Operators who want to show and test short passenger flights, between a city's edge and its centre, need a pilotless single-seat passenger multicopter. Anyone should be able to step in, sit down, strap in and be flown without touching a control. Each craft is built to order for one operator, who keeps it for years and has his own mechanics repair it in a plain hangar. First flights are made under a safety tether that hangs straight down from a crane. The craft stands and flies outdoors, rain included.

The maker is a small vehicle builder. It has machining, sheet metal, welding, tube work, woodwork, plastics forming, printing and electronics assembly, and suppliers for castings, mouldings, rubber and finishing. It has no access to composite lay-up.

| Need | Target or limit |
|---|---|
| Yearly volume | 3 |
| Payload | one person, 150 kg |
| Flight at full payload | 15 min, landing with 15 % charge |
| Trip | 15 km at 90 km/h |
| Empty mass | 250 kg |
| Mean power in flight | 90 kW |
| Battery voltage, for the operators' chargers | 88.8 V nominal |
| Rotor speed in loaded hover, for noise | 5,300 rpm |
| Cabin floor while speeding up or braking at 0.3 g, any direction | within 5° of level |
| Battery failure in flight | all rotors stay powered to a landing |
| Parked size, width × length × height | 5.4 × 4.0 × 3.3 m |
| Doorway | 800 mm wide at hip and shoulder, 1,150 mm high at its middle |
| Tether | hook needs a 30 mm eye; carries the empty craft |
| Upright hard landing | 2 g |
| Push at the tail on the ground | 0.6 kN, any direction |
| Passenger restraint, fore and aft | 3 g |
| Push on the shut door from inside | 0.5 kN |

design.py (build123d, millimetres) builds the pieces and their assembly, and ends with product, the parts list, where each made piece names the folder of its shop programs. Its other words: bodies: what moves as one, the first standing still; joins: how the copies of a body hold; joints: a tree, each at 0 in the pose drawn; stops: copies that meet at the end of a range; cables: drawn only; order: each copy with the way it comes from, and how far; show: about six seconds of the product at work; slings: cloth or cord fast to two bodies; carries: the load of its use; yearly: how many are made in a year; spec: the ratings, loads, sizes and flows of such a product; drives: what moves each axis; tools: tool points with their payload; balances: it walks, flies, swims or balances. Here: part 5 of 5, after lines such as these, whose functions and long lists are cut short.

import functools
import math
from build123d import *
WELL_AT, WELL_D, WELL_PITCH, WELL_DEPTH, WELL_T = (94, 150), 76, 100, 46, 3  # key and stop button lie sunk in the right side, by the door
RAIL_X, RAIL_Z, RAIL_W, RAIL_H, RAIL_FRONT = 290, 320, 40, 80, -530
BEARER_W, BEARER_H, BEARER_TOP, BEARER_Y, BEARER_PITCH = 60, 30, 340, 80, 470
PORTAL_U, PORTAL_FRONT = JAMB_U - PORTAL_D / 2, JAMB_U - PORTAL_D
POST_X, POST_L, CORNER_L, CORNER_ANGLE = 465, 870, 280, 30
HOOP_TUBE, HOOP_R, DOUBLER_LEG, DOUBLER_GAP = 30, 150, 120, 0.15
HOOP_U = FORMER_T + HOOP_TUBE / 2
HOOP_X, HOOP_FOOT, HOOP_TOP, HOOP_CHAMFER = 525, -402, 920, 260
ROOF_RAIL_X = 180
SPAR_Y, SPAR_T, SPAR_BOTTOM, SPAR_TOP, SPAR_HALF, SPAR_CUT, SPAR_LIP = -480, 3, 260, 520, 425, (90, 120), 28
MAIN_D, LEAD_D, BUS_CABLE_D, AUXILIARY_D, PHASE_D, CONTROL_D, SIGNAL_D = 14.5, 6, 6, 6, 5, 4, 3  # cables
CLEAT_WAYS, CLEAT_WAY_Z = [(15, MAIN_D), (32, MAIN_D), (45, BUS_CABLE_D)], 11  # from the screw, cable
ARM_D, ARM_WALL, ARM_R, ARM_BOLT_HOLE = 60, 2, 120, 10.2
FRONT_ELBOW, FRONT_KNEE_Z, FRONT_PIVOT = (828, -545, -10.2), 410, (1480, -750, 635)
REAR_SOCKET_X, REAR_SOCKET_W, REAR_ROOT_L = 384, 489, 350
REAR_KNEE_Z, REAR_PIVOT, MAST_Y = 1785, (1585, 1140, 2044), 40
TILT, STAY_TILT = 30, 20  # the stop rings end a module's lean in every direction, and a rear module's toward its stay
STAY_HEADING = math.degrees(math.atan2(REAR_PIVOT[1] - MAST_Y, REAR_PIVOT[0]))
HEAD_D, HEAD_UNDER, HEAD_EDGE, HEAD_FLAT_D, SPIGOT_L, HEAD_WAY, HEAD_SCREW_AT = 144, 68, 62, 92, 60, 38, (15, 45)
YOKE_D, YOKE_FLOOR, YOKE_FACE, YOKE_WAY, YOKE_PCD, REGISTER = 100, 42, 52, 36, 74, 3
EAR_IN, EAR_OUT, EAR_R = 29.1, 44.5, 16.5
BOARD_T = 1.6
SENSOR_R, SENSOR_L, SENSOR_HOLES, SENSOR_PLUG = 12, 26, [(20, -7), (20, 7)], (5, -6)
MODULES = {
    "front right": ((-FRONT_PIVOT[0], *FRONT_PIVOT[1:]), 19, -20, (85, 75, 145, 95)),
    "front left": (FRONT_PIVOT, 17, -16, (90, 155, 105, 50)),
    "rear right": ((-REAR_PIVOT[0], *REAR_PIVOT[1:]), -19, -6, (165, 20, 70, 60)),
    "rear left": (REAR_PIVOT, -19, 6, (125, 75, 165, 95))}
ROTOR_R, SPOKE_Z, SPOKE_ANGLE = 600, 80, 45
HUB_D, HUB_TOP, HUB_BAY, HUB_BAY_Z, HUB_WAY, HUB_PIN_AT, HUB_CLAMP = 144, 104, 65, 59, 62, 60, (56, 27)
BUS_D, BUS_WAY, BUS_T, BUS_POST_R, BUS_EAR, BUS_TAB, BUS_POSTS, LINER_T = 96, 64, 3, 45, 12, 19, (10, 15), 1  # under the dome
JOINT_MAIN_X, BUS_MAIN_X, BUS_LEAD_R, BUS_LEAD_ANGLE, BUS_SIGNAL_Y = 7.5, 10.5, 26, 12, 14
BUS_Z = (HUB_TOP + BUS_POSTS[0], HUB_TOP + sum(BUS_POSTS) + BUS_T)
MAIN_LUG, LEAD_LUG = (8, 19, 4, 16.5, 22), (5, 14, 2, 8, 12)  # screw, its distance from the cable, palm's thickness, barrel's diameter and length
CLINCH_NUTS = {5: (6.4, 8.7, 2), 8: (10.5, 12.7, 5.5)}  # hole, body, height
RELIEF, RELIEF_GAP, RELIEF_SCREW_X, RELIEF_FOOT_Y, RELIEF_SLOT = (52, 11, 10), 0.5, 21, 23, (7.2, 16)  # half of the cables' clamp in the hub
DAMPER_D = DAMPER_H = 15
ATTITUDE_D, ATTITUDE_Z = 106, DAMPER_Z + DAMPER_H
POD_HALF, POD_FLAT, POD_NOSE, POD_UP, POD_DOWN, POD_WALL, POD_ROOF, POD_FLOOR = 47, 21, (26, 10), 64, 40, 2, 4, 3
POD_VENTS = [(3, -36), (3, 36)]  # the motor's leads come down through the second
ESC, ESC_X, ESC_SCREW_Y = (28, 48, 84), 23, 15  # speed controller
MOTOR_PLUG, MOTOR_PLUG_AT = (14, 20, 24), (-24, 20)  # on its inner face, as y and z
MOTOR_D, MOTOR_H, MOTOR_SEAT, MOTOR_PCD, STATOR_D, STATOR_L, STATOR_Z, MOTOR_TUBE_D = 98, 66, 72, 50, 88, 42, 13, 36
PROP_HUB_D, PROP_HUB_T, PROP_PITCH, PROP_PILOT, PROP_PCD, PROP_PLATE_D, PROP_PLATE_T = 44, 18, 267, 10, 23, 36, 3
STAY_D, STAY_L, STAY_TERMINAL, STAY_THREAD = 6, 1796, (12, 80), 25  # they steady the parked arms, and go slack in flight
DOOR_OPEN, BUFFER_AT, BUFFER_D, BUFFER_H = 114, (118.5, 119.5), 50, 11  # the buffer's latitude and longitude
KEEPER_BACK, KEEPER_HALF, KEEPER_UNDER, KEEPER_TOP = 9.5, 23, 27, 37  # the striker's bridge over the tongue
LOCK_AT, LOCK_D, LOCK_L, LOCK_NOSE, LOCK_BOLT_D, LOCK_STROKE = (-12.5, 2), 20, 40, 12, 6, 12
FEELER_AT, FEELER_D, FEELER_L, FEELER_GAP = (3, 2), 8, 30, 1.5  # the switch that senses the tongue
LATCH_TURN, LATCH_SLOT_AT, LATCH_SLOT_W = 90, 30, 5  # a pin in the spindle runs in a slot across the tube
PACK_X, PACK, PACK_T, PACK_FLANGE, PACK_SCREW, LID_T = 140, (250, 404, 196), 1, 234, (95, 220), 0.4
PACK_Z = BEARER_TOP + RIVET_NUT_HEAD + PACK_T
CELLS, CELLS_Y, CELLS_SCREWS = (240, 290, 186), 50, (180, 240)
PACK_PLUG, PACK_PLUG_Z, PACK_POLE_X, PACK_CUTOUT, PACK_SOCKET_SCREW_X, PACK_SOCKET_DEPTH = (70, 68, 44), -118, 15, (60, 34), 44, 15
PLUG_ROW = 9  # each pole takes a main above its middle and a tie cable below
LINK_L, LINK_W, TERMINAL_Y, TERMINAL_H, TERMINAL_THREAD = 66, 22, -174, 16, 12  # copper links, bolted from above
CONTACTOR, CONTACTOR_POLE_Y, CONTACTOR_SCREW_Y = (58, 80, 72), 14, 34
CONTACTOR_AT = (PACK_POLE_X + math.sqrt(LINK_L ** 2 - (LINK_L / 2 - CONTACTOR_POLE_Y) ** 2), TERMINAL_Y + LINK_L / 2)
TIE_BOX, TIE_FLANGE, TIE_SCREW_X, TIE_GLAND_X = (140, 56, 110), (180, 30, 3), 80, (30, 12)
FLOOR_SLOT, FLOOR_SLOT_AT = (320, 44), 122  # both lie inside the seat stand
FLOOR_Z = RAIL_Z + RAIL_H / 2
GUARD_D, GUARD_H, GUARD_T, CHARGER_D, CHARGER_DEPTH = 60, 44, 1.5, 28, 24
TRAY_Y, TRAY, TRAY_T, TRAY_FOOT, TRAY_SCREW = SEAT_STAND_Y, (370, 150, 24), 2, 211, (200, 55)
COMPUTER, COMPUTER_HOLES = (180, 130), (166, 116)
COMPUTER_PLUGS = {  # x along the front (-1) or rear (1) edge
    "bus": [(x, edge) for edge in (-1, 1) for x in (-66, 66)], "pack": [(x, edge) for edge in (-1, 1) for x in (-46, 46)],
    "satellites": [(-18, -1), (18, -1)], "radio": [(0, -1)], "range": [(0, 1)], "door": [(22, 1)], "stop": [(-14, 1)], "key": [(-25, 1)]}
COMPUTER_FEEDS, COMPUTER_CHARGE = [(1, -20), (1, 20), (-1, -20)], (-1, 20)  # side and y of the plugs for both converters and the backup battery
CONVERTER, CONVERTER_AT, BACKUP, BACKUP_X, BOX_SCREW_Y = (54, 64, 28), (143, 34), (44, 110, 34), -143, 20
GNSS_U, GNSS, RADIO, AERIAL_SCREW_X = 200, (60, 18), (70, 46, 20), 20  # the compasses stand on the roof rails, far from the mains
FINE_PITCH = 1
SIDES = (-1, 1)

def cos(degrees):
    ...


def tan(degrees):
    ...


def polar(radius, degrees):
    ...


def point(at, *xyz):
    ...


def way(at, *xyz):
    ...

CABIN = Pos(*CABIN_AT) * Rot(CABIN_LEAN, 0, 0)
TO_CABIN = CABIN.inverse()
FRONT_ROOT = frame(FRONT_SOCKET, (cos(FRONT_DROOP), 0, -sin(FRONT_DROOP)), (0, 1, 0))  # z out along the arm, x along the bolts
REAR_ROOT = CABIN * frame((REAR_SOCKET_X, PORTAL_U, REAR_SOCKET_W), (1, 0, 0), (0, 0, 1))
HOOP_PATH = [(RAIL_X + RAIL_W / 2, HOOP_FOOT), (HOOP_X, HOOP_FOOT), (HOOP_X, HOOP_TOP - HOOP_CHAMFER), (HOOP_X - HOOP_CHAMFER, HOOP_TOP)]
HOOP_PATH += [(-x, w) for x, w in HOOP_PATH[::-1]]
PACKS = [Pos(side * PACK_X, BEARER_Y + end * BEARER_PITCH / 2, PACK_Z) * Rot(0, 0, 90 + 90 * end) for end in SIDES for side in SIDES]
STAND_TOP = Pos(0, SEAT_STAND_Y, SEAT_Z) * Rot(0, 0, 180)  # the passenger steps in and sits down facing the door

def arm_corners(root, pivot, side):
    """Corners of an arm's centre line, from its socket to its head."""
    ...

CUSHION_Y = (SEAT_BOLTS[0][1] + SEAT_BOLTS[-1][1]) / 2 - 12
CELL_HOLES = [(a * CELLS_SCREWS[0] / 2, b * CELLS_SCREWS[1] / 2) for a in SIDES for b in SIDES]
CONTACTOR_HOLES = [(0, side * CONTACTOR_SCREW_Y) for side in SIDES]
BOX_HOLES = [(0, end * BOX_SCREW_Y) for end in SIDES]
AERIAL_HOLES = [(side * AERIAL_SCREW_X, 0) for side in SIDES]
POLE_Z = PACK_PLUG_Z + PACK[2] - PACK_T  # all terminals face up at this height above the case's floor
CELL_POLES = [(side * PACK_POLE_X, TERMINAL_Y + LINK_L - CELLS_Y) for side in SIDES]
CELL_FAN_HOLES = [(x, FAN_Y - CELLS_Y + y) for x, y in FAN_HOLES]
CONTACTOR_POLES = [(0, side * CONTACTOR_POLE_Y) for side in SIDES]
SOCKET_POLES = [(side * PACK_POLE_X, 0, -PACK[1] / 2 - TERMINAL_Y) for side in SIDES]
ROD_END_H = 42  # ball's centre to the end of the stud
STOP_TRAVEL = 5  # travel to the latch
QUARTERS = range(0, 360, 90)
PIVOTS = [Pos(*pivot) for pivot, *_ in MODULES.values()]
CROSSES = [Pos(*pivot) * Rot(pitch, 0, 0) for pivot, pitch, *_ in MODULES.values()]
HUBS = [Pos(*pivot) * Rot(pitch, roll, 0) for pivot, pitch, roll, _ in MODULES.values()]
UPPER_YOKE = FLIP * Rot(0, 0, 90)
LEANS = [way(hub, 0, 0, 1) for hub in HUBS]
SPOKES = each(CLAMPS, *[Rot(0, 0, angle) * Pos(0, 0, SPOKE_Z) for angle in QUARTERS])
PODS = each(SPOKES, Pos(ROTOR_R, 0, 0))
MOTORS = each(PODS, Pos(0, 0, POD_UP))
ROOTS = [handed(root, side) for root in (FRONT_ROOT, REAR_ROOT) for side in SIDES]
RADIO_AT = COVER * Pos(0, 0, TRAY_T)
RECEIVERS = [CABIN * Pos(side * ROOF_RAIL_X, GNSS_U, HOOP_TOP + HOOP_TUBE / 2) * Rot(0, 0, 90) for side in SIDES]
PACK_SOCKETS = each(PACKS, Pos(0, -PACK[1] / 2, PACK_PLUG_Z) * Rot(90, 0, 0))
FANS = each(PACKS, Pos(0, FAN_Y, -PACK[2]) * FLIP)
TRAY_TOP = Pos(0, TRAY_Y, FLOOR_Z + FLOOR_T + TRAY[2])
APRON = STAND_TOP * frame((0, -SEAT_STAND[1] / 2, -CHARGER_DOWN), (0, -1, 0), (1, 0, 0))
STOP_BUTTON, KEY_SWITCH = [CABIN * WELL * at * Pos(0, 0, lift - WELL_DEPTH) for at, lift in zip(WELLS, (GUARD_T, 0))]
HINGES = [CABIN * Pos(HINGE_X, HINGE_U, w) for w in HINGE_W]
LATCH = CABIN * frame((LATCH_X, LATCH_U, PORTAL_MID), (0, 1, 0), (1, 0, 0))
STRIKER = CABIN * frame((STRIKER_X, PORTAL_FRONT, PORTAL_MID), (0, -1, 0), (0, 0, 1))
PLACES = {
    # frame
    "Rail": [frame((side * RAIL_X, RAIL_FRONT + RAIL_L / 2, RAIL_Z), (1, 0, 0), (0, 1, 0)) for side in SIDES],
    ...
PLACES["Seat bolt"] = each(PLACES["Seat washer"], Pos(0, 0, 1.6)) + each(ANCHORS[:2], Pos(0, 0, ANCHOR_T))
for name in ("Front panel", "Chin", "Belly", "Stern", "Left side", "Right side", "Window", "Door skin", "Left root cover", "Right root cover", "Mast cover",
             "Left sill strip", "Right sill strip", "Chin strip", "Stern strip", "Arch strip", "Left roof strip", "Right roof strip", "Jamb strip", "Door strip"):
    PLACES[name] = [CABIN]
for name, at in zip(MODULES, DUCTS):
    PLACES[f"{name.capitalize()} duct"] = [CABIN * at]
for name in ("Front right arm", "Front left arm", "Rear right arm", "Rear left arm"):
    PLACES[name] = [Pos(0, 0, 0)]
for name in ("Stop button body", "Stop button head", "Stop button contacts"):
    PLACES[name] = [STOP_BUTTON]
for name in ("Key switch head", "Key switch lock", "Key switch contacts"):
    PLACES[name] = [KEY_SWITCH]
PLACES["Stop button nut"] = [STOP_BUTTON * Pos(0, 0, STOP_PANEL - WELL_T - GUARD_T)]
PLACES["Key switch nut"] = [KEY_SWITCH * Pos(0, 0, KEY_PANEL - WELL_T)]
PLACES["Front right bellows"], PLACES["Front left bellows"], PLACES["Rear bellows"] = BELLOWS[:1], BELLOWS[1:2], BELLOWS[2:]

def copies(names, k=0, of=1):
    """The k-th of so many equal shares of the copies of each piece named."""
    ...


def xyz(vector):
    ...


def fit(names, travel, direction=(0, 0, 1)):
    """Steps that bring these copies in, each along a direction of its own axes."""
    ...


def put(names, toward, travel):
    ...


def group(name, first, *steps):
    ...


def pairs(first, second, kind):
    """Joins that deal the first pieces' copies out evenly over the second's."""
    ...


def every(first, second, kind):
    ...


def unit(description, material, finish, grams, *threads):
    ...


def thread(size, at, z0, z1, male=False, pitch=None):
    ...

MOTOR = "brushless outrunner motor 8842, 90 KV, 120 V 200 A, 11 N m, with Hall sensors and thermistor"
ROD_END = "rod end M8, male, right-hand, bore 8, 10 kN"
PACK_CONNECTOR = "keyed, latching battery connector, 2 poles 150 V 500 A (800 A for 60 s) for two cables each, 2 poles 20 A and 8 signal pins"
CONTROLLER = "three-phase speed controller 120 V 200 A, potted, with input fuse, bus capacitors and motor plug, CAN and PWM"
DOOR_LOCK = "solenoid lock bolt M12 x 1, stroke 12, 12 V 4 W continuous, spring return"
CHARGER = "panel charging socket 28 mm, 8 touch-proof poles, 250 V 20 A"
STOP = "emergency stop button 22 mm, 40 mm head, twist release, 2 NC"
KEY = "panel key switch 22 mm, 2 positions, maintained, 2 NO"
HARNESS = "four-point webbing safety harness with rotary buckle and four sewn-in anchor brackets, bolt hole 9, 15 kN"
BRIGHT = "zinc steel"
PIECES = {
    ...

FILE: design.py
    "Main lug": unit("right-angle crimp lug 70 mm2 M8, sleeved", "copper", "tin", 32),
    "Lead lug": unit("right-angle crimp lug 10 mm2 M5, sleeved", "copper", "tin", 5),
    **{name: unit(f"self-clinching nut M{size} for 3 mm sheet", BRIGHT, BRIGHT, grams, thread(size, (0, 0), BUS_T - 0.8, -CLINCH_NUTS[size][2]))
       for name, size, grams in (("Main lug nut", 8, 4), ("Lead lug nut", 5, 0.9))},
    "Speed controller": unit(CONTROLLER, "aluminium", "dark grey anodised", 240, *[thread(4, (0, side * ESC_SCREW_Y), 0, 8) for side in SIDES]),
    "Motor plug": unit(CONTROLLER, "PA6", "orange plastic", 15),
    "Motor base": unit(MOTOR, "aluminium 7075", "black anodised", 145, *[thread(5, polar(MOTOR_PCD / 2, angle), 0, 8) for angle in QUARTERS]),
    "Motor windings": unit(MOTOR, "copper on silicon steel", "copper", 990),
    "Motor bearing": unit(MOTOR, "bearing steel, sealed 6001", "bright steel", 21),
    "Motor bell": unit(MOTOR, "aluminium, steel and magnets", "black anodised", 500,
                       *[thread(4, polar(PROP_PCD / 2, 45 + angle), MOTOR_SEAT, MOTOR_SEAT - 11) for angle in QUARTERS]),
    "Propeller CCW": unit("two-blade carbon propeller 30 x 10.5 inch, CCW", "carbon fibre", "#26282b plastic", 130),
    "Propeller CW": unit("two-blade carbon propeller 30 x 10.5 inch, CW", "carbon fibre", "#26282b plastic", 130),
    "Stay": unit("wire rope stay 4 mm, 7 x 19, 9 kN, black sheath, swaged M8 terminals", "stainless steel 316", "black plastic", 230,
                 thread(8, (0, 0), 0, STAY_THREAD), thread(8, (0, 0), STAY_L, STAY_L - STAY_THREAD)),
    "Mast seal": unit("V-ring seal VA-25", "rubber EPDM", "black rubber", 2),
    "Door buffer": unit("self-adhesive door buffer 50 x 11", "rubber EPDM", "black rubber", 18),
    "Stop guard": unit("guard collar 60 x 44 for a 22 mm stop button", "PA6", "yellow plastic", 18),
    "Charging socket": unit(CHARGER, "PA6", "blue plastic", 35, thread(CHARGER_D, (0, 0), -16, -1, True)),
    "Charging socket nut": unit(CHARGER, "PA6", "grey plastic", 3, thread(CHARGER_D, (0, 0), 0, 5)),
    "Rod end": unit(ROD_END, BRIGHT, "blackened steel", 21.7, thread(8, (0, 0), -ROD_END_H, -17, True)),
    "Rod end ball": unit(ROD_END, "bearing steel", "chrome", 10.3),
    "Tether eye": unit("high-tensile eye bolt M12, grade 8, 1000 kg, to the sizes of DIN 580", "forged alloy steel", "dark grey steel", 163, thread(12, (0, 0), -20.5, 0, True)),
    "Battery module": unit("lithium battery module 24S 88.8 V 66 Ah, air-cooled, with BMS protection, thermistors, 500 A fuse, fan output and a switched 16 A fused auxiliary port",
                           "lithium cells", "blue plastic", 22700, *[thread(6, at, 0, 12) for at in CELL_HOLES], *[thread(4, at, 0, 8) for at in CELL_FAN_HOLES],
                           *[thread(8, at, POLE_Z, POLE_Z - TERMINAL_THREAD) for at in CELL_POLES]),
    "Contactor": unit("DC contactor 120 V 500 A (800 A for 60 s) with precharge circuit, coil 12 V", "PA6", "black plastic", 430,
                      *[thread(5, at, 0, 10) for at in CONTACTOR_HOLES], *[thread(8, at, POLE_Z, POLE_Z - TERMINAL_THREAD) for at in CONTACTOR_POLES]),
    "Pack fan": unit("axial fan 92 x 38, 12 V 24 W, 240 m3/h, with finger guard", "PA6", "black plastic", 190),
    "Tie box": unit("fuse box for two 400 A 125 V fuses, with minus bar and six cable glands", "PA6", "orange plastic", 450),
    "Pack socket": unit(PACK_CONNECTOR, "PA6", "orange plastic", 150, *[thread(5, (side * PACK_SOCKET_SCREW_X, 0), -PACK_T, -PACK_T - 8) for side in SIDES],
                        *[{**thread(8, (x, y), z, z), "to": [x, y - TERMINAL_THREAD, z]} for x, y, z in SOCKET_POLES]),
    "Pack plug": unit(PACK_CONNECTOR, "PA6", "orange plastic", 160),
    "Converter": unit("isolated DC-DC converter 60-120 V to 13.8 V 8 A", "aluminium", "aluminium", 160, *[thread(4, at, 0, 8) for at in BOX_HOLES]),
    "Backup battery": unit("lithium backup battery 11.1 V 3 Ah with protection, thermistor, 13.8 V charger input and remote switch input", "lithium cells", "blue plastic", 260,
                           *[thread(4, at, 0, 8) for at in BOX_HOLES]),
    "Radio": unit("telemetry radio 868 MHz with whip aerial, 12 V 3 W", "ABS", "black plastic", 70, *[thread(4, at, 0, 8) for at in AERIAL_HOLES]),
    "Satellite receiver": unit("GNSS receiver with compass and patch aerial, 12 V 1 W", "ABS", "black plastic", 45, *[thread(4, at, 0, 8) for at in AERIAL_HOLES]),
    "Range finder": unit("laser range finder 100 m, 30 mm barrel, 12 V 1 W", "ABS", "black plastic", 50),
    "Door switch": unit("inductive proximity switch M8 x 1, 3 mm on all metals, 10-30 V, NPN", "stainless steel 303", "stainless steel", 12, thread(FEELER_D, (0, 0), 0, FEELER_L, True, FINE_PITCH)),
    "Door lock body": unit(DOOR_LOCK, BRIGHT, BRIGHT, 70, thread(LOCK_NOSE, (0, 0), 0, KEEPER_UNDER - KEEPER_TOP, True, FINE_PITCH)),
    "Door lock bolt": unit(DOOR_LOCK, "stainless steel 303", "stainless steel", 7),
    "Cable cleat": unit("hinged cable cleat for 14.5, 14.5 and 6 mm", "PA6", "black plastic", 15),
    "Harness": unit(HARNESS, "fabric", "#b3261e fabric", 900),
    "Harness anchor": unit(HARNESS, BRIGHT, BRIGHT, 68),
    "Stop button body": unit(STOP, "PA6", "yellow plastic", 14, thread(22, (0, 0), -13, -0.5, True)),
    "Stop button head": unit(STOP, "PA6", "red plastic", 14),
    "Stop button nut": unit(STOP, "PA6", "grey plastic", 4, thread(22, (0, 0), -8, -2)),
    "Stop button contacts": unit(STOP, "PA6", "grey plastic", 28),
    "Key switch head": unit(KEY, "PA6", "black plastic", 12, thread(22, (0, 0), -16, -2, True)),
    "Key switch lock": unit(KEY, "zinc alloy", "chrome", 24),
    "Key switch nut": unit(KEY, "PA6", "grey plastic", 2.5, thread(22, (0, 0), -7, -2)),
    "Key switch contacts": unit(KEY, "PA6", "grey plastic", 30)}

NAMES = list(MODULES)
ROTOR_NAMES = [f"{name} rotor {k + 1}" for name in NAMES for k in range(4)]
PROPELLER_COPIES = [name for both in zip(copies("Propeller CCW"), copies("Propeller CW")) for name in both]
BELLOWS_COPIES = copies("Front right bellows, Front left bellows, Rear bellows")
ARM_COPIES = copies("Front right arm, Front left arm, Rear right arm, Rear left arm")
RING_COPIES = copies("Front stop ring, Rear right stop ring, Rear left stop ring")
DUCT_NAMES = "Front right duct, Front left duct, Rear right duct, Rear left duct"
ON_YOKE = "Yoke, Ring screw, Needle cup, Circlip, Tilt sensor, Sensor screw, Bellows cuff, Bellows band"
ON_HUB = ("Hub base, Hub screw, Hub cap, Hub clamp screw, Spoke, Hub dowel, Lower post, Upper post, Busbar, Busbar liner, Attitude board, Pad ring, Stop pad, "
          "Main lug, Main lug nut, Main lug screw, Lead lug, Lead lug nut, Lead lug screw, Cable clamp, Cable clamp screw, Clamp foot screw, Motor plug, "
          "Dome, Dome screw, Pod top, Pod base, Pod dowel, Pod screw, Speed controller, Controller screw, Motor base, Motor windings, Motor bearing, Motor screw")

BODIES = {"cabin": [],
          "door": copies("Door rim, Door skin, Door strip, Door buffer, Latch tube, Latch bush") + copies("Hinge leaf, Hinge plate, Hinge screw", 1, 2),
          "latch": copies("Latch spindle, Latch handle, Handle pin, Latch stop pin"), "door lock": copies("Door lock bolt"),
          "key": copies("Key switch lock"), "stop button": copies("Stop button head")}
JOINTS = [
    {"name": "door", "type": "hinge", "on": "cabin", "moves": "door", "at": xyz(HINGES[0].position), "axis": xyz(way(CABIN, 0, 0, 1)),
     "range": [0, DOOR_OPEN], "after": {"latch": LATCH_TURN}, "holds_by": "hand"},
    {"name": "latch", "type": "hinge", "on": "door", "moves": "latch", "at": xyz(LATCH.position), "axis": xyz(way(LATCH, 0, 0, 1)),
     "range": [0, LATCH_TURN], "holds_by": ["Latch handle-1", "Latch striker-1"]},
    {"name": "door lock", "type": "slide", "on": "cabin", "moves": "door lock", "at": xyz(PLACES["Door lock bolt"][0].position), "axis": xyz(way(STRIKER, 0, 0, -1)),
     "range": [0, LOCK_STROKE]},
    {"name": "key", "type": "hinge", "on": "cabin", "moves": "key", "at": xyz(KEY_SWITCH.position), "axis": xyz(way(KEY_SWITCH, 0, 0, 1)), "range": [-90, 0],
     "holds_by": copies("Key switch lock, Key switch head")},
    {"name": "stop button", "type": "slide", "on": "cabin", "moves": "stop button", "at": xyz(STOP_BUTTON.position), "axis": xyz(way(STOP_BUTTON, 0, 0, -1)), "range": [0, STOP_TRAVEL],
     "holds_by": copies("Stop button head, Stop button body")}]
STOPS = [{"joint": "door", "at": DOOR_OPEN, "between": ["Door buffer-1", "Rear right arm-1"]}]  # past centre, so its weight keeps it open
STOPS += [{"joint": "latch", "at": at, "between": ["Latch stop pin-1", "Latch tube-1"]} for at in (0, LATCH_TURN)]
STAY_ROLL = math.degrees(math.atan(tan(STAY_TILT) / cos(STAY_HEADING)))
for k, (name, (pivot, pitch, roll, _)) in enumerate(MODULES.items()):
    BODIES[f"{name} cross"] = copies("Cross, Cross liner, Journal, Thrust washer, Magnet holder, Sensor magnet, Needles", k, 4)
    BODIES[f"{name} module"] = copies(ON_YOKE, 2 * k + 1, 8) + copies(ON_HUB, k, 4) + copies("Damper, Board screw", k, 5)
    # The ring limits pitch and roll together, so each has its whole range while the other is level. The blades keep 80 mm from stays, arms and skin.
    rolls = [side * (STAY_ROLL if k > 1 and side * pivot[0] < 0 else TILT) - roll for side in SIDES]
    JOINTS += [{"name": f"{name} pitch", "type": "hinge", "on": "cabin", "moves": f"{name} cross", "at": list(pivot), "axis": [1, 0, 0],
                "range": [-TILT - pitch, TILT - pitch], "after": {f"{name} roll": -roll}, "holds_by": "load"},
               {"name": f"{name} roll", "type": "hinge", "on": f"{name} cross", "moves": f"{name} module", "at": list(pivot),
                "axis": xyz(way(CROSSES[k], 0, 1, 0)), "range": rolls, "after": {f"{name} pitch": -pitch}, "holds_by": "load"}]
    STOPS += [{"joint": joint["name"], "at": at, "between": [f"Stop pad-{k + 1}", RING_COPIES[k]]} for joint in JOINTS[-2:] for at in joint["range"]]
for k, name in enumerate(ROTOR_NAMES):
    BODIES[name] = copies("Motor bell, Propeller plate, Propeller screw", k, 16) + [PROPELLER_COPIES[k]]
    JOINTS.append({"name": name, "type": "hinge", "on": f"{NAMES[k // 4]} module", "moves": name, "at": xyz(MOTORS[k].position), "axis": xyz(LEANS[k // 4])})

JOINS = [
    # the frame is TIG welded in a jig; its sockets are then eased with a hand reamer, which has no program
    *every("Rail", "End bearer, Middle bearer, Spar plate, Hoop", "weld"), *[[name, "Portal beam-1", "weld"] for name in copies("Rail")],
    *pairs("Portal corner", "Portal beam", "weld"), *[[name, f"Door post-{k % 2 + 1}", "weld"] for k, name in enumerate(copies("Portal corner"))],
    *[[name, plate, "weld"] for name in copies("Arm socket", 0, 2) for plate in copies("Spar plate")],
    ["Arm socket-3", "Door post-1", "weld"], ["Arm socket-4", "Door post-2", "weld"], *pairs("Stand post", "Rail", "weld"),
    *[[name, other, "weld"] for name in copies("Roof rail") for other in ("Hoop-1", "Portal beam-2")],
    *pairs("Rail heel", "Rail", "weld"), *[[name, "Portal beam-1", "weld"] for name in copies("Rail heel")],
    *every("Mast foot, Hoop doubler", "Hoop", "weld"), *every("Hoop doubler", "Mast foot", "weld"),
    *[[name, "Door post-1", "weld"] for name in copies("Hinge plate", 0, 2)],
    *[[name, holder, "crimp"] for name, holder in zip(copies("Rivet nut"), (["End bearer-1"] * 2 + ["Middle bearer-1"] * 2) * 2
                                                      + (["End bearer-2"] * 2 + ["Middle bearer-1"] * 2) * 2 + (["Rail-1"] * 4 + ["Rail-2"] * 4) * 2)],
    # the panels are bonded onto the lap strips, and these to the formers with a fillet
    *every("Sill former", "Jamb former, Arch former", "glue"), *every("Left sill strip, Right sill strip", "Sill former, Chin, Belly, Stern, Front panel", "glue"),
    *every("Left sill strip", "Left side", "glue"), *every("Right sill strip", "Right side", "glue"),
    *every("Chin strip", "Chin, Belly", "glue"), *every("Stern strip", "Belly, Stern", "glue"),
    *every("Arch strip", "Arch former, Front panel, Left side, Right side, Window", "glue"),
    *every("Jamb strip", "Jamb former, Stern, Left side, Right side, Window", "glue"),
    *every("Left roof strip", "Left side, Window", "glue"), *every("Right roof strip", "Right side, Window", "glue"),
    ["Switch well-1", "Right side-1", "glue"], ["Mast cover-1", "Front panel-1", "glue"],
    *every("Left root cover, Right root cover", "Chin", "glue"), *every(DUCT_NAMES, "Belly", "glue"), *every("Range finder", "Stern", "glue"),
    *every("Door seal", "Jamb former", "glue"),
    *every("Door strip, Latch tube", "Door rim", "glue"), *every("Door strip, Latch tube, Door buffer", "Door skin", "glue"),
    *every("Latch bush", "Latch tube", "press"), *pairs("Handle pin", "Latch handle", "press"), *every("Handle pin, Latch stop pin", "Latch spindle", "press"),
    *every("Ground pad", "Tail stand", "glue"), *pairs("Ground pad", "Stand post", "glue"),
    *every("Seat brace", "Seat stand", "weld"), *every("Seat cushion, Back cushion", "Seat", "glue"),
    *[["Back brace-1", leg, "weld"] for leg in copies("Back leg")[::2]],
    *every("Back leg", "Back bar", "weld"), *[[leg, foot, "weld"] for leg, foot in zip(copies("Back leg"), copies("Foot plate", 1, 2))],
    *[[arm_copy, f"{name}-{k + 1}", "glue"] for k, arm_copy in enumerate(ARM_COPIES) for name in ("Arm socket", "Arm head")],
    ["Cap pin-1", "Mast cap-1", "press"], *every("Cap pin, Mast seal", "Mast", "press"), *every("Mast collar", "Mast", "clamp"),
    *[[name, arm_copy, "clamp"] for name, arm_copy in zip(copies("Arm collar"), ARM_COPIES[2:])],
    # joints and modules
    *pairs("Stop pad", "Pad ring", "glue"), *pairs("Cross liner", "Cross", "glue"), *pairs("Needle cup", "Yoke", "press"), *pairs("Journal", "Cross", "press"),
    *[[name, journal_copy, "glue"] for name, journal_copy in zip(copies("Magnet holder"), copies("Journal")[::2])], *pairs("Sensor magnet", "Magnet holder", "glue"),
    *pairs("Bellows band", "Bellows cuff", "clamp"), *[[BELLOWS_COPIES[k // 2], name, "sew"] for k, name in enumerate(copies("Bellows cuff"))],
    *[[name, f"{('Arm head', 'Hub base')[k % 2]}-{k // 2 + 1}", "press"] for k, name in enumerate(copies("Bellows cuff"))],  # stretched on, under a band
    *pairs("Hub dowel", "Hub base", "press"), *pairs("Pod dowel", "Pod base", "press"),
    *pairs("Spoke", "Hub cap", "clamp"), *pairs("Spoke", "Pod top", "clamp"),
    *pairs("Main lug nut", "Busbar", "press"), *pairs("Lead lug nut", "Busbar", "press"), *pairs("Busbar liner", "Busbar", "glue")]


OVER_THE_SPAR = [[0, 0, 430], [0, -1400, 0]]


def pack_steps(k):
    part = lambda names: copies(names, k, 4)
    return [group(f"pack {k + 1}", part("Pack case"), *fit(part("Pack socket"), 30, (0, 0, -1)), *fit(part("Socket screw"), 20),
                  *fit(part("Contactor"), 210), *fit(part("Contactor screw"), 20), *fit(part("Battery module"), 210),
                  *fit(part("Battery screw"), 20), *fit(part("Pack link"), 130), *fit(part("Link screw"), 140),
                  *fit(part("Pack fan"), 20), *fit(part("Fan screw"), 55), *fit(part("Pack lid"), 20)),
            {"put": [f"@pack {k + 1}"], "path": OVER_THE_SPAR}, *fit(part("Pack plug"), 20)]


def yoke_steps(k):
    """Journals, bearings and sensor of one of the eight yokes."""
    part = lambda names: copies(names, k, 8)
    bearings = [{**step, "put": step["put"] + [needles]} for step, needles in zip(fit(part("Needle cup"), 20), part("Needles"))]
    return [*fit(part("Journal"), 35), *bearings, *fit(part("Circlip"), 10), *fit(part("Magnet holder"), 15), *fit(part("Sensor magnet"), 10),
            *fit(part("Tilt sensor"), 10), *fit(part("Sensor screw"), 15)]


def module_steps(k):
    name, part, up = NAMES[k], lambda names: copies(names, k, 4), LEANS[k]
    lower, upper = (lambda names, n=n: copies(names, 2 * k + n, 8) for n in range(2))
    steps = [group(f"{name} head", part("Arm head"), *fit([RING_COPIES[k]], 20), *fit(lower("Ring screw"), 50)),
             group(f"{name} joint", lower("Yoke"), put(part("Cross"), (0, 0, 1), 60), *fit(part("Cross liner"), 30),
                   put(lower("Thrust washer"), (0, 0, 1), 50), *yoke_steps(2 * k), *fit(upper("Thrust washer"), 20),
                   put(upper("Yoke"), up, 70), *yoke_steps(2 * k + 1), put(f"@{name} head", (0, 0, -1), 60), *fit(part("Yoke screw"), 35)),
             put(f"@{name} joint", (0, 0, 1), 80), *fit(part("Head screw"), 20),
             {"put": [BELLOWS_COPIES[k], *part("Bellows cuff")], "in_place": "opened"},  # slipped over the joint, and bent with it
             group(f"{name} hub", part("Hub base"), *fit(part("Pad ring"), 20), *fit(upper("Ring screw"), 50), put(part("Stop pad"), -up, 20)),
             put(f"@{name} hub", up, 60), *fit(part("Hub screw"), 40), {"put": part("Bellows band"), "in_place": "opened"},
             group(f"{name} cable clamp", lower("Cable clamp"), *fit(upper("Cable clamp"), 10, (0, 1, 0)), *fit(part("Cable clamp screw"), 30)),
             put(f"@{name} cable clamp", up, 30), *fit(part("Clamp foot screw"), 30), *fit(part("Hub dowel"), 35), put(part("Spoke"), up, 40),
             *fit(part("Hub cap"), 40), *fit(part("Hub clamp screw"), 45), *fit(part("Lower post"), 20)]
    for plate in (lower, upper):
        label = plate("Busbar")[0].lower()
        steps += [group(label, plate("Busbar"), put(plate("Main lug nut, Lead lug nut"), -up, 10), put(plate("Busbar liner"), -up, 15)), put(f"@{label}", up, 40),
                  put(plate("Main lug, Lead lug"), up, 30), put(plate("Main lug screw, Lead lug screw"), up, 20), *fit(plate("Upper post"), 20)]
    steps += [*fit(copies("Damper", k, 5), 20), put(part("Attitude board"), up, 20), *fit(copies("Board screw", k, 5), 15),
              *fit(part("Dome"), 100), *fit(part("Dome screw"), 70)]
    for n in range(4 * k, 4 * k + 4):
        pod = lambda names: copies(names, n, 16)
        steps += [group(f"motor pod {n + 1}", pod("Pod top"), put(pod("Motor base, Motor windings, Motor bearing, Motor bell"), up, 20), *fit(pod("Motor screw"), 75)),
                  group(f"controller pod {n + 1}", pod("Pod base"), *fit(pod("Pod dowel"), 35), *fit(pod("Speed controller, Motor plug"), 50), *fit(pod("Controller screw"), 15)),
                  put(f"@controller pod {n + 1}", -up, 80), put(f"@motor pod {n + 1}", up, 60)]
    return steps + fit(part("Pod screw"), 60)


U_WAY, W_WAY = way(CABIN, 0, 1, 0), way(CABIN, 0, 0, 1)
FRONT_WAY = (W_WAY - U_WAY * 3).normalized()
ORDER = [
    {"put": ["Rail-1"]}, put("End bearer, Middle bearer", (1, 0, 0), 50), put(["Rail-2"], (1, 0, 0), 50),
    put(["Spar plate-1"], (0, -1, 0), 150), put(copies("Arm socket", 0, 2), (0, -1, 0), 100), put(["Spar plate-2"], (0, -1, 0), 80),
    group("portal", ["Portal beam-1"], put(copies("Portal corner", 0, 2), U_WAY, 100), put("Door post", U_WAY, 100),
          put(copies("Portal corner", 1, 2), U_WAY, 100), put(["Portal beam-2"], U_WAY, 100), *fit(copies("Arm socket", 1, 2), 130),
          put(copies("Hinge plate", 0, 2), (-1, 0, 0), 20)),
    put("@portal", (0, 1, 0), 50), put("Hoop", (0, 0, 1), 100), put("Roof rail", W_WAY, 60), put("Rail heel", -W_WAY, 40),
    put("Stand post", (0, 0, -1), 50), put("Mast foot", -W_WAY, 40), put("Hoop doubler", U_WAY, 60),
    {"put": copies("Rivet nut"), "path": OVER_THE_SPAR}, *fit("Cable cleat", 30), *fit("Cleat screw", 30), *fit("Tie box", 20), *fit("Tie box screw", 25),
    *fit("Satellite receiver", 20), *fit("Receiver screw", 45),
    *[step for k in range(4) for step in pack_steps(k)], {"put": copies("Pack screw"), "path": OVER_THE_SPAR},
    {"put": ["Floor-1"], "path": [xyz(W_WAY * 400), OVER_THE_SPAR[1]]}, *fit("Floor screw", 30), *fit("Seat spacer", 20),
    group("aerials", ["Spar cover-1"], *fit("Radio", 20), *fit("Radio screw", 15)),

    put("@aerials", (0, 0, 1), 30), *fit("Cover screw", 25),
    group("avionics", ["Avionics tray-1"], *fit("Converter, Backup battery", 20), *fit("Unit screw", 30), *fit(copies("Damper", 4, 5), 20),
          *fit("Damper nut", 30), *fit("Flight computer", 30), *fit(copies("Board screw", 4, 5), 15)),
    put("@avionics", (0, 0, 1), 50), *fit("Tray screw", 25),
    group("back frame", ["Back bar-1"], put("Back leg", (0, 0, -1), 20), put("Back brace", (0, -1, 0), 60), put(copies("Foot plate", 1, 2), (0, 0, -1), 20)),
    put("@back frame", (0, 0, 1), 50),
    group("seat", ["Seat stand-1"], *fit("Seat brace", 30, (0, 0, -1)), put("Seat", (0, 0, 1), 30), *fit("Seat sleeve", 20), *fit("Seat cushion", 120), *fit("Back cushion", 120),
          *fit(copies("Harness anchor", 0, 2), 20), *fit("Seat washer", 20), *fit("Seat bolt", 35), *fit("Seat nut", 25),
          *fit("Charging socket", 30), *fit("Charging socket nut", 30)),
    put("@seat", (0, 0, 1), 100), *fit(copies("Foot plate", 0, 2), 20), *fit("Seat stand screw", 45),
    *fit(copies("Harness anchor", 1, 2), 20), *fit("Strap bolt", 55), *fit("Strap nut", 25), {"put": ["Harness-1"], "in_place": "threaded"},
    group("jamb", ["Jamb former-1"], put("Jamb strip", -U_WAY, 20)), put("Arch former", -U_WAY, 20), put("@jamb", U_WAY, 50), *fit("Former screw", 25),
    group("sill", ["Sill former-1"], put("Left sill strip", (1, 0, 0), 700), put("Right sill strip", (-1, 0, 0), 700)),
    {"put": ["@sill"], "path": [xyz(U_WAY * -22), xyz(W_WAY * -800)]},
    put("Arch strip", FRONT_WAY, 60), put("Left roof strip, Right roof strip", W_WAY, 60),
    put(copies("Hinge leaf", 0, 2), U_WAY, 30), {"put": copies("Hinge screw", 0, 2), "path": [xyz(U_WAY * -40), [-200, 0, 0]]}, put("Door seal", U_WAY, 30),
    group("belly", ["Belly-1"], put("Chin strip, Stern strip", W_WAY, 750), put("Chin", -U_WAY, 60), put("Stern", -W_WAY, 750),
          *fit("Range finder", 30), *fit(DUCT_NAMES, 30),
          put("Right root cover", way(ROOTS[0], 0, 0, 1), 30), put("Left root cover", way(ROOTS[1], 0, 0, 1), 30)),
    group("right side", ["Right side-1"], *fit("Switch well", 30, (0, 0, -1)), *fit("Stop guard", 60),
          *fit("Stop button body, Stop button head, Key switch head, Key switch lock", 80),
          *fit("Stop button nut, Key switch nut", 20, (0, 0, -1)), *fit("Stop button contacts, Key switch contacts", 20, (0, 0, -1))),
    put("@belly", (0, 0, -1), 750), put("@right side", (-1, 0, 0), 350), put("Left side", (1, 0, 0), 350), put("Window", W_WAY, 150),
    put("Tail stand", (0, 0, -1), 200), *fit("Stand bolt", 75), *fit("Stand nut", 25), put("Ground pad", (0, 0, -1), 20),
    *[put([name], way(root, 0, 0, 1), 260) for name, root in zip(ARM_COPIES, ROOTS)],
    {"put": copies("Arm bolt", 0, 2), "path": [[0, 125, 0], *OVER_THE_SPAR]}, *fit(copies("Arm nut", 0, 2), 30),
    *[{"put": copies(name, 2 + k, 4), "path": [xyz(W_WAY * travel), xyz(U_WAY * -1700 - Vector(side * 150, 0, 0))]}
      for name, travel in (("Arm bolt", -95), ("Arm nut", 30)) for k, side in enumerate(SIDES)],
    *fit("Mast", 80), *fit("Mast bolt", 60), *fit("Mast nut", 20),
    group("door", ["Door rim-1"], put(copies("Hinge leaf", 1, 2), -U_WAY, 30), put(copies("Hinge plate", 1, 2), U_WAY, 20), *fit(copies("Hinge screw", 1, 2), 25),
          put("Door strip", U_WAY, 20), put("Door skin", U_WAY, 60), *fit("Door buffer", 15), *fit("Latch tube", 330), *fit("Latch bush", 25), *fit("Latch spindle", 360),
          *fit("Latch stop pin", 25), *fit(["Latch handle-2"], 30), *fit(["Handle pin-2"], 30)),
    {"put": ["@door"], "path": [xyz(W_WAY * 6), xyz(U_WAY * 200)]}, *fit("Hinge pin", 80), *fit("Hinge clip", 15, (-1, 0, 0)),
    *fit(["Latch handle-1"], 30, (0, 0, -1)), *fit(["Handle pin-1"], 30),
    group("striker", ["Latch striker-1"], *fit("Door switch", 20), *fit("Door lock body, Door lock bolt", 20)), put("@striker", W_WAY, 80), *fit("Striker screw", 25),
    put("Front panel", FRONT_WAY, 700),
    put("Mast cover", (0, 0, 1), 1200), *fit("Mast seal", 1150), *fit(["Mast collar-1"], 1150), *fit(["Mast collar-2"], 1150), *fit("Mast cap", 80), *fit("Cap pin", 40),
    *fit("Tether eye", 30), *fit("Arm collar", 130), *fit("Collar screw", 30)]
for k in range(2):
    rod_ends = [{**step, "put": step["put"] + [ball]} for step, ball in zip(fit(copies("Rod end", k, 2), 30), copies("Rod end ball", k, 2))]
    ORDER += [group(f"stay {k + 1}", copies("Stay", k, 2), *fit(copies("Jam nut", k, 2), 15), *rod_ends), put(f"@stay {k + 1}", (0, 0, 1), 20)]
ORDER += [*fit("Rod end bolt", 40), *[step for k in range(4) for step in module_steps(k)],
          *fit(PROPELLER_COPIES, 30), *fit("Propeller plate", 20), *fit("Propeller screw", 40)]


def run(body, corners, d, at=Pos(0, 0, 0)):
    """Points and directions along a cable that rounds each corner at three diameters."""
    corners = [point(at, *corner) for corner in corners]
    ways = [(b - a).normalized() for a, b in zip(corners, corners[1:])]
    marks = [(corners[0], ways[0])]
    for corner, before, after in zip(corners[1:], ways, ways[1:]):
        reach = (3 * d + 0.5) * tan(before.get_angle(after) / 2)
        marks += [(corner - before * reach, before), (corner + after * reach, after)]
    return [[body, xyz(place), xyz(toward)] for place, toward in marks + [(corners[-1], ways[-1])]]


def cable(d, finish, *runs):
    return {"d": d, "finish": finish, "through": [mark for marks in runs for mark in marks]}


def lead(d, finish, body, corners, at=Pos(0, 0, 0)):
    return cable(d, finish, run(body, corners, d, at))


def through_arm(k, in_socket, in_joint, end_z):
    """From a socket's mouth along the arm and through the hollow cross into the hub."""
    root, pivot = (FRONT_ROOT, FRONT_PIVOT) if k < 2 else (REAR_ROOT, REAR_PIVOT)
    corners = arm_corners(root, pivot, SIDES[k % 2])
    offset, marks = point(ROOTS[k], *in_socket, 0) - ROOTS[k].position, []
    for a, b, c in zip(corners, corners[1:], corners[2:]):
        before, after = (b - a).normalized(), (c - b).normalized()
        angle = before.get_angle(after)
        reach = ARM_R * tan(angle / 2)
        marks.append(["cabin", xyz(b - before * reach + offset), xyz(before)])
        offset = offset.rotate(Axis((0, 0, 0), before.cross(after)), angle) * 0.9
        marks.append(["cabin", xyz(b + after * reach + offset), xyz(after)])
    stations = [("cabin", PIVOTS[k], -HEAD_UNDER - 20), ("cabin", PIVOTS[k], -YOKE_FACE), (f"{NAMES[k]} cross", CROSSES[k], 0),
                (f"{NAMES[k]} module", HUBS[k], YOKE_FACE), (f"{NAMES[k]} module", HUBS[k], end_z)]
    return marks + [[body, xyz(point(at, *in_joint, z)), xyz(way(at, 0, 0, 1))] for body, at, z in stations]


PLUG_Z, UNDER_FLOOR, BUS_LANE, UNDER_RAIL = TRAY_TOP.position.Z + DAMPER_H + BOARD_T + 3, FLOOR_Z - 10, FLOOR_Z - 4, RAIL_Z - RAIL_H / 2 - 12
RED, BLACK, GREY, ORANGE = "red rubber", "black rubber", "grey rubber", "orange rubber"


def under_floor(x, edge, start=COMPUTER[1] / 2 - 5, z=UNDER_FLOOR):
    """From the tray down through a slot inside the seat stand."""
    return [(x, TRAY_Y + edge * y, level) for y, level in ((start, PLUG_Z), (FLOOR_SLOT_AT - 10, PLUG_Z), (FLOOR_SLOT_AT - 10, z), (FLOOR_SLOT_AT + 50, z))]


def under_rail(x, y, out):
    """Down beyond an end bearer, and out under the rail."""
    return [(x, y, UNDER_FLOOR), (x, y, UNDER_RAIL), (out, y, UNDER_RAIL)]


def to_plug(k, x):
    """Over the end bearer and down into the top of a pack's plug."""
    over = UNDER_FLOOR - PACK_Z
    return [point(PACKS[k], x, y, z) for y, z in ((-230, over), (-278, over), (-278, -45), (-255, -70), (-255, PACK_PLUG_Z + PACK_PLUG[2] / 2))]


def up_the_post(k, lane, in_socket):
    """Through the cleats on a door post, over the latch and round into the rear socket."""
    side, mouth = SIDES[k % 2], TO_CABIN * ROOTS[k] * Pos(*in_socket)
    x, near, rise, turn = POST_X + CLEAT_WAYS[lane][0], PORTAL_FRONT - CLEAT_WAY_Z, 22 * lane, 338 - 14 * (lane // 2)
    u, w = mouth.position.Y, mouth.position.Z
    return [point(CABIN, side * a, b, c) for a, b, c in ((x, near, -370), (x, near, 300 + rise), (400, near, 345 + rise),
                                                       (turn, u, 395 + rise), (turn, u, w), (REAR_SOCKET_X + 10, u, w))]


# Supply rails; all power cables are fine-stranded, in silicone for 180 C
#   Traction, 88.8 V (100.8 V full), isolated from the frame: battery module (500 A fuse) - contactor - pack plug - two 70 mm2 mains through arm and joint - busbars.
#     Each module takes 310 A in loaded hover, 250 A in cruise, and 590 to 750 A for the seconds of full thrust. The mains are clamped in the hub and slide in the arm.
#     Each pack plug is also tied to a common trunk through a 400 A fuse, so three packs carry all four modules to a landing.
#     Each speed controller takes two 10 mm2 leads from the busbars through its own fuse and feeds its motor by three phase leads; the Hall lead returns to it.
#   Auxiliary, 88.8 V 16 A from each pack's fused port, which its monitor switches: a 1.5 mm2 pair to the charging socket; on the left packs another to a converter.
#     Each monitor also drives its pack's fan, 12 V 2 A.
#   Avionics, 13.8 V 8 A: both converters and the backup battery, joined by diodes on the flight computer, which charges that battery from the converters by a lead of its own.
#     The key's second contact switches the backup battery on, and the flight computer then wakes the packs.
#     The bus cables carry this rail and both CAN buses to the attitude boards; radio, satellite receivers and range finder take it through their plugs.
#   Contactor coils, 0.2 A each, by the pack's control cable, which also brings back the battery monitor's bus. On the ground they are fed through key switch
#     and stop button in series, and either opens all four. From take-off to touch-down a latching relay holds each coil on a fuse of its own,
#     so that neither a switch nor a reset of the computer stops the rotors. The computer has two lanes, one on each CAN bus.
#   Module logic, 3.3 V from each attitude board: both tilt sensors by their own leads, whose plugs fit either tilt socket; one signal lead to each speed controller.
#   The door switch senses the latch's tongue for the flight computer, which drives the lock's bolt, 0.3 A, throughout a flight. The passive joints have no motor or brake.
CABLES = []
for k, name in enumerate(NAMES):
    side, end, hub, body = SIDES[k % 2], SIDES[k // 2], HUBS[k], f"{name} module"
    for pole, finish, level in ((1, RED, BUS_Z[0] + BUS_T), (-1, BLACK, BUS_Z[1] + BUS_T)):
        start, tie = [point(PACK_SOCKETS[k], pole * PACK_POLE_X, row * PLUG_ROW, PACK_PLUG[1]) for row in (1, -1)]
        in_socket = (0, 13 * pole * (-1 if k < 2 else 1))
        if k < 2:
            corners = [start, (start.X, SPAR_Y, start.Z), point(ROOTS[k], *in_socket, -50), point(ROOTS[k], *in_socket, 10)]
        else:
            y = start.Y + 54 + 8.5 * pole * side
            corners = [start, (start.X, y, start.Z), (side * 380, y, start.Z), *up_the_post(k, int(pole != side), in_socket)]
        to_lug = [(pole * x, 0, z) for x, z in ((JOINT_MAIN_X, HUB_BAY_Z + RELIEF[2]), (JOINT_MAIN_X, 75), (BUS_MAIN_X, 89), (BUS_MAIN_X, level - MAIN_LUG[4]))]
        CABLES.append(cable(MAIN_D, finish, run("cabin", corners, MAIN_D), through_arm(k, in_socket, (pole * JOINT_MAIN_X, 0), HUB_BAY_Z), run(body, to_lug, MAIN_D, hub)))
        outer = abs(tie.X) > PACK_X
        x, y = side * TIE_GLAND_X[outer], tie.Y + end * (46 + 18 * outer)
        CABLES.append(lead(MAIN_D, finish, "cabin", [tie, (tie.X, y, tie.Z), (x, y, tie.Z), (x, BEARER_Y + end * (BEARER_PITCH + TIE_BOX[1] / 2), tie.Z)]))
        for spoke_at in SPOKES[4 * k:4 * k + 4]:
            x, y = polar(BUS_LEAD_R, pole * BUS_LEAD_ANGLE)
            CABLES.append(lead(LEAD_D, finish, body, [(x, y, level - LEAD_LUG[4] - SPOKE_Z), (x, y, 0), (ROTOR_R + ESC_X - ESC[0] / 2, y, 0)], spoke_at))
    corners, in_socket = under_floor(*COMPUTER_PLUGS["bus"][k], z=BUS_LANE), (14, 10)
    if k < 2:
        corners += [(side * 165, -380, BUS_LANE), (side * 165, SPAR_Y + 14, BUS_LANE), point(ROOTS[k], *in_socket, -60), point(ROOTS[k], *in_socket, 10)]
    else:
        corners += [(side * 215, 612, BUS_LANE), (side * 215, 612, 260), (side * 390, 612, 260), *up_the_post(k, 2, in_socket)]
    CABLES.append(cable(BUS_CABLE_D, GREY, run("cabin", corners, BUS_CABLE_D), through_arm(k, in_socket, (0, BUS_SIGNAL_Y - 1.5), ATTITUDE_Z)))
    CABLES.append(lead(CONTROL_D, GREY, "cabin", under_floor(*COMPUTER_PLUGS["pack"][k]) + to_plug(k, 22)))
    round_ear = [(EAR_OUT + 4, SENSOR_PLUG[1], -SENSOR_PLUG[0]), (EAR_OUT + 4, -26, -SENSOR_PLUG[0]), (42, -26, -37), (23, -21, -37)]
    CABLES.append(cable(SIGNAL_D, GREY, run("cabin", round_ear + [(-2, -12, -35), (-2, -12, -22)], SIGNAL_D, PIVOTS[k]),
                        [[f"{name} cross", xyz(point(CROSSES[k], -2, -12, 0)), xyz(way(CROSSES[k], 0, 0, 1))]],
                        run(body, [(-2, -13, YOKE_FACE), (-2, -13, ATTITUDE_Z)], SIGNAL_D, hub)))
    CABLES.append(lead(SIGNAL_D, GREY, body, round_ear + [(13, -2, -35), (13, -2, -ATTITUDE_Z)], hub * UPPER_YOKE))
    for n in range(4 * k, 4 * k + 4):
        (x, y), top = polar(BUS_LEAD_R, -SPOKE_ANGLE), ATTITUDE_Z - SPOKE_Z
        CABLES.append(lead(SIGNAL_D, GREY, body, [(x, y, top), (x, y, top - 9), (17.5, 0, top - 21), (17.5, 0, 11), (ROTOR_R + ESC_X - ESC[0] / 2, 0, 11)], SPOKES[n]))
        # The motor's leads hang in a loop, so that they are plugged in while the pod's top is held 100 mm above its place.
        for a, b, d, finish in ((-1, -1, PHASE_D, BLACK), (-1, 1, PHASE_D, RED), (1, -1, PHASE_D, ORANGE), (1, 1, SIGNAL_D, GREY)):
            (x, y), (plug_y, plug_z), z = POD_VENTS[1], MOTOR_PLUG_AT, -21 - 2.75 * b
            x, y, plug_y = x + 2.75 * a, y + 2.75 * b, plug_y - 2.75 * b
            CABLES.append(lead(d, finish, body, [(x, plug_y, plug_z), (x, plug_y, z), (x, y, z), (x, y, POD_UP + STATOR_Z - 3.5)], PODS[n]))
    cells, socket_y, coil_z = CELLS_Y - CELLS[1] / 2, PACK_T + PACK_SOCKET_DEPTH - PACK[1] / 2, PACK_PLUG_Z - 12
    for d, finish, z in ((CONTROL_D, GREY, PLUG_ROW), (AUXILIARY_D, ORANGE, -PLUG_ROW)):
        CABLES.append(lead(d, finish, "cabin", [(-31, cells, PACK_PLUG_Z + z), (-31, socket_y, PACK_PLUG_Z + z)], PACKS[k]))
    CABLES.append(lead(SIGNAL_D, GREY, "cabin", [(CONTACTOR_AT[0] - CONTACTOR[0] / 2 + 2, CONTACTOR_AT[1], coil_z), (31, CONTACTOR_AT[1], coil_z), (31, socket_y, coil_z)], PACKS[k]))
    CABLES.append(lead(CONTROL_D, BLACK, "cabin", [(0, 0, 0), (0, 0, -PACK_T - 20)], FANS[k]))
    start = point(APRON, -4 * side, -4 * end, -CHARGER_DEPTH)
    over_tray = [start, (start.X, TRAY_Y + 80, start.Z), (side * 100, TRAY_Y + 60, 490), (side * 100, TRAY_Y + end * 60, 450)]
    CABLES.append(lead(AUXILIARY_D, ORANGE, "cabin", over_tray + under_floor(side * 100, end)[1:] + to_plug(k, 0)))
for row, finish in ((1, RED), (-1, BLACK)):
    CABLES.append(lead(MAIN_D, finish, "cabin", [(0, BEARER_Y + end * (BEARER_PITCH - TIE_BOX[1] / 2), PACK_Z + PACK_PLUG_Z + row * PLUG_ROW) for end in SIDES]))
for end, k in zip(SIDES, (1, 3)):
    CABLES.append(lead(AUXILIARY_D, ORANGE, "cabin", under_floor(CONVERTER_AT[0], end, CONVERTER_AT[1] + CONVERTER[1] / 2) + to_plug(k, -22)))
for side, y in COMPUTER_FEEDS + [COMPUTER_CHARGE]:
    x = CONVERTER_AT[0] - CONVERTER[0] / 2 if side > 0 else BACKUP_X + BACKUP[0] / 2
    CABLES.append(lead(CONTROL_D, RED, "cabin", [(x, TRAY_Y + y, PLUG_Z), (side * (COMPUTER[0] / 2 - 5), TRAY_Y + y, PLUG_Z)]))
CABLES.append(lead(CONTROL_D, GREY, "cabin", under_floor(*COMPUTER_PLUGS["radio"][0]) + [(0, SPAR_Y, UNDER_FLOOR), RADIO_AT.position]))
for side, (x, edge), at in zip(SIDES, COMPUTER_PLUGS["satellites"], RECEIVERS):
    cut = HOOP_R * (1 - tan(22.5))
    round_hoop = [(360, HOOP_FOOT), (HOOP_X - cut, HOOP_FOOT), (HOOP_X, HOOP_FOOT + cut), *HOOP_PATH[2:4], (ROOF_RAIL_X + HOOP_TUBE, HOOP_TOP)]
    corners = under_floor(x, edge) + under_rail(x, -431, side * 335) + [(side * 335, 260, UNDER_RAIL)]
    corners += [point(CABIN, side * a, HOOP_U + (HOOP_TUBE + CONTROL_D) / 2 + 0.5, w) for a, w in round_hoop]
    CABLES.append(lead(CONTROL_D, GREY, "cabin", corners + [point(at, a, b, 6) for a, b in ((-110, -side * HOOP_TUBE), (-70, 0), (-GNSS[0] / 2, 0))]))
finder_top = point(PLACES["Range finder"][0], 0, 0, 40)
CABLES.append(lead(CONTROL_D, GREY, "cabin", under_floor(*COMPUTER_PLUGS["range"][0]) + [(10.5, 495, UNDER_FLOOR), (10.5, 495, 125), finder_top + W_WAY * 50, finder_top]))
for step, top in zip(SIDES, (point(PLACES["Door lock body"][0], 0, 0, LOCK_L), point(PLACES["Door switch"][0], 0, 0, FEELER_L))):
    x, u = COMPUTER_PLUGS["door"][0][0] - 2 * step, PORTAL_FRONT - 98 - 3 * step
    corners = under_floor(x, 1) + under_rail(x, 597 + 3 * step, 420) + [point(CABIN, HOOP_X, u, w) for w in (-330, 130)]
    CABLES.append(lead(SIGNAL_D, GREY, "cabin", corners + [top + U_WAY * (u - point(TO_CABIN, *top).Y), top]))
for k, (x, y, at, block) in enumerate(((COMPUTER_PLUGS["stop"][0][0], COMPUTER[1] / 2 - 5, STOP_BUTTON, 5), (COMPUTER_PLUGS["key"][0][0], COMPUTER[1] / 2 - 5, KEY_SWITCH, -10),
                                       (BACKUP_X, BACKUP[1] / 2, KEY_SWITCH, 10))):
    past_key = [(block, 2 * WELL_PITCH, -54), (block, 65, -54)] if at is STOP_BUTTON else []
    corners = under_floor(x, 1, y) + under_rail(x, 604 - 5 * k, -420) + [point(CABIN, -HOOP_X, 380 - 5 * k, -330)]
    CABLES.append(lead(CONTROL_D, ORANGE, "cabin", corners + [point(at, *corner) for corner in past_key + [(block, 40, -38), (block, 17, -38)]]))


def flight(turns, pitch, roll, seconds):
    move = {name: turns * 360 * SIDES[1 - k % 2] for k, name in enumerate(ROTOR_NAMES)}
    for (name, (_, parked_pitch, parked_roll, _)), p, r in zip(MODULES.items(), pitch, roll):
        move.update({f"{name} pitch": p - parked_pitch, f"{name} roll": r - parked_roll})
    return {"move": move, "seconds": seconds, "steady": True}


LEVEL = (0, 0, 0, 0)
product = {
    "name": "Passenger air taxi drone, 16-rotor multicopter with four tilting modules",
    "yearly": 3,
    "pieces": PIECES,
    "bodies": BODIES,
    "joins": JOINS,
    "joints": JOINTS,
    "stops": STOPS,
    "slings": [[bellows_copy, "cabin", f"{name} module"] for bellows_copy, name in zip(BELLOWS_COPIES, NAMES)],
    "drives": [{"joint": name, "by": copies("Motor base, Motor bell", k, 16), "rated": 11, "peak": 20, "speed": 6600 * 6} for k, name in enumerate(ROTOR_NAMES)]
              + [{"joint": "door lock", "by": copies("Door lock body, Door lock bolt"), "rated": 2, "peak": 5, "speed": 200}],
    "tools": [{"on": "Seat-1", "at": xyz(point(STAND_TOP, 0, CUSHION_Y, 0)), "payload_kg": 150}],
    "carries": [{"on": ["Seat-1"], "newtons": 1500}],
    "balances": True,
    "cables": CABLES,
    "order": ORDER,
    "show": [{"move": {"latch": LATCH_TURN}, "seconds": 0.3}, {"move": {"door": DOOR_OPEN}, "seconds": 0.6}, {"move": {"door": 0}, "seconds": 0.6},
             {"move": {"latch": 0}, "seconds": 0.3}, {"move": {"key": -90, "door lock": LOCK_STROKE}, "seconds": 0.2},
             flight(2, LEVEL, LEVEL, 1), flight(5, (24, 24, 24, 24), LEVEL, 1), flight(8, LEVEL, (20, 20, 20, 20), 1),
             flight(11, (-18, 18, -18, 18), (-10, -10, 10, 10), 1), flight(14, LEVEL, LEVEL, 1)],
    # The watts are about a trip's mean then, and the rpm about those of hover, which takes 110 kW at 276 N and 10.6 N m a rotor. The packs hold 23.4 kWh:
    # 15 km with 150 kg (10 minutes, and 2 of hover) take 79% of that, and 15 minutes with 100 kg (77 kW) 82%; with 150 kg these take 98%
    "spec": {"grams": 250000, "volts": 88.8, "watts": 90000, "run_hours": 0.25, "rpm": 5300, "use": "vehicle, outdoor"}}
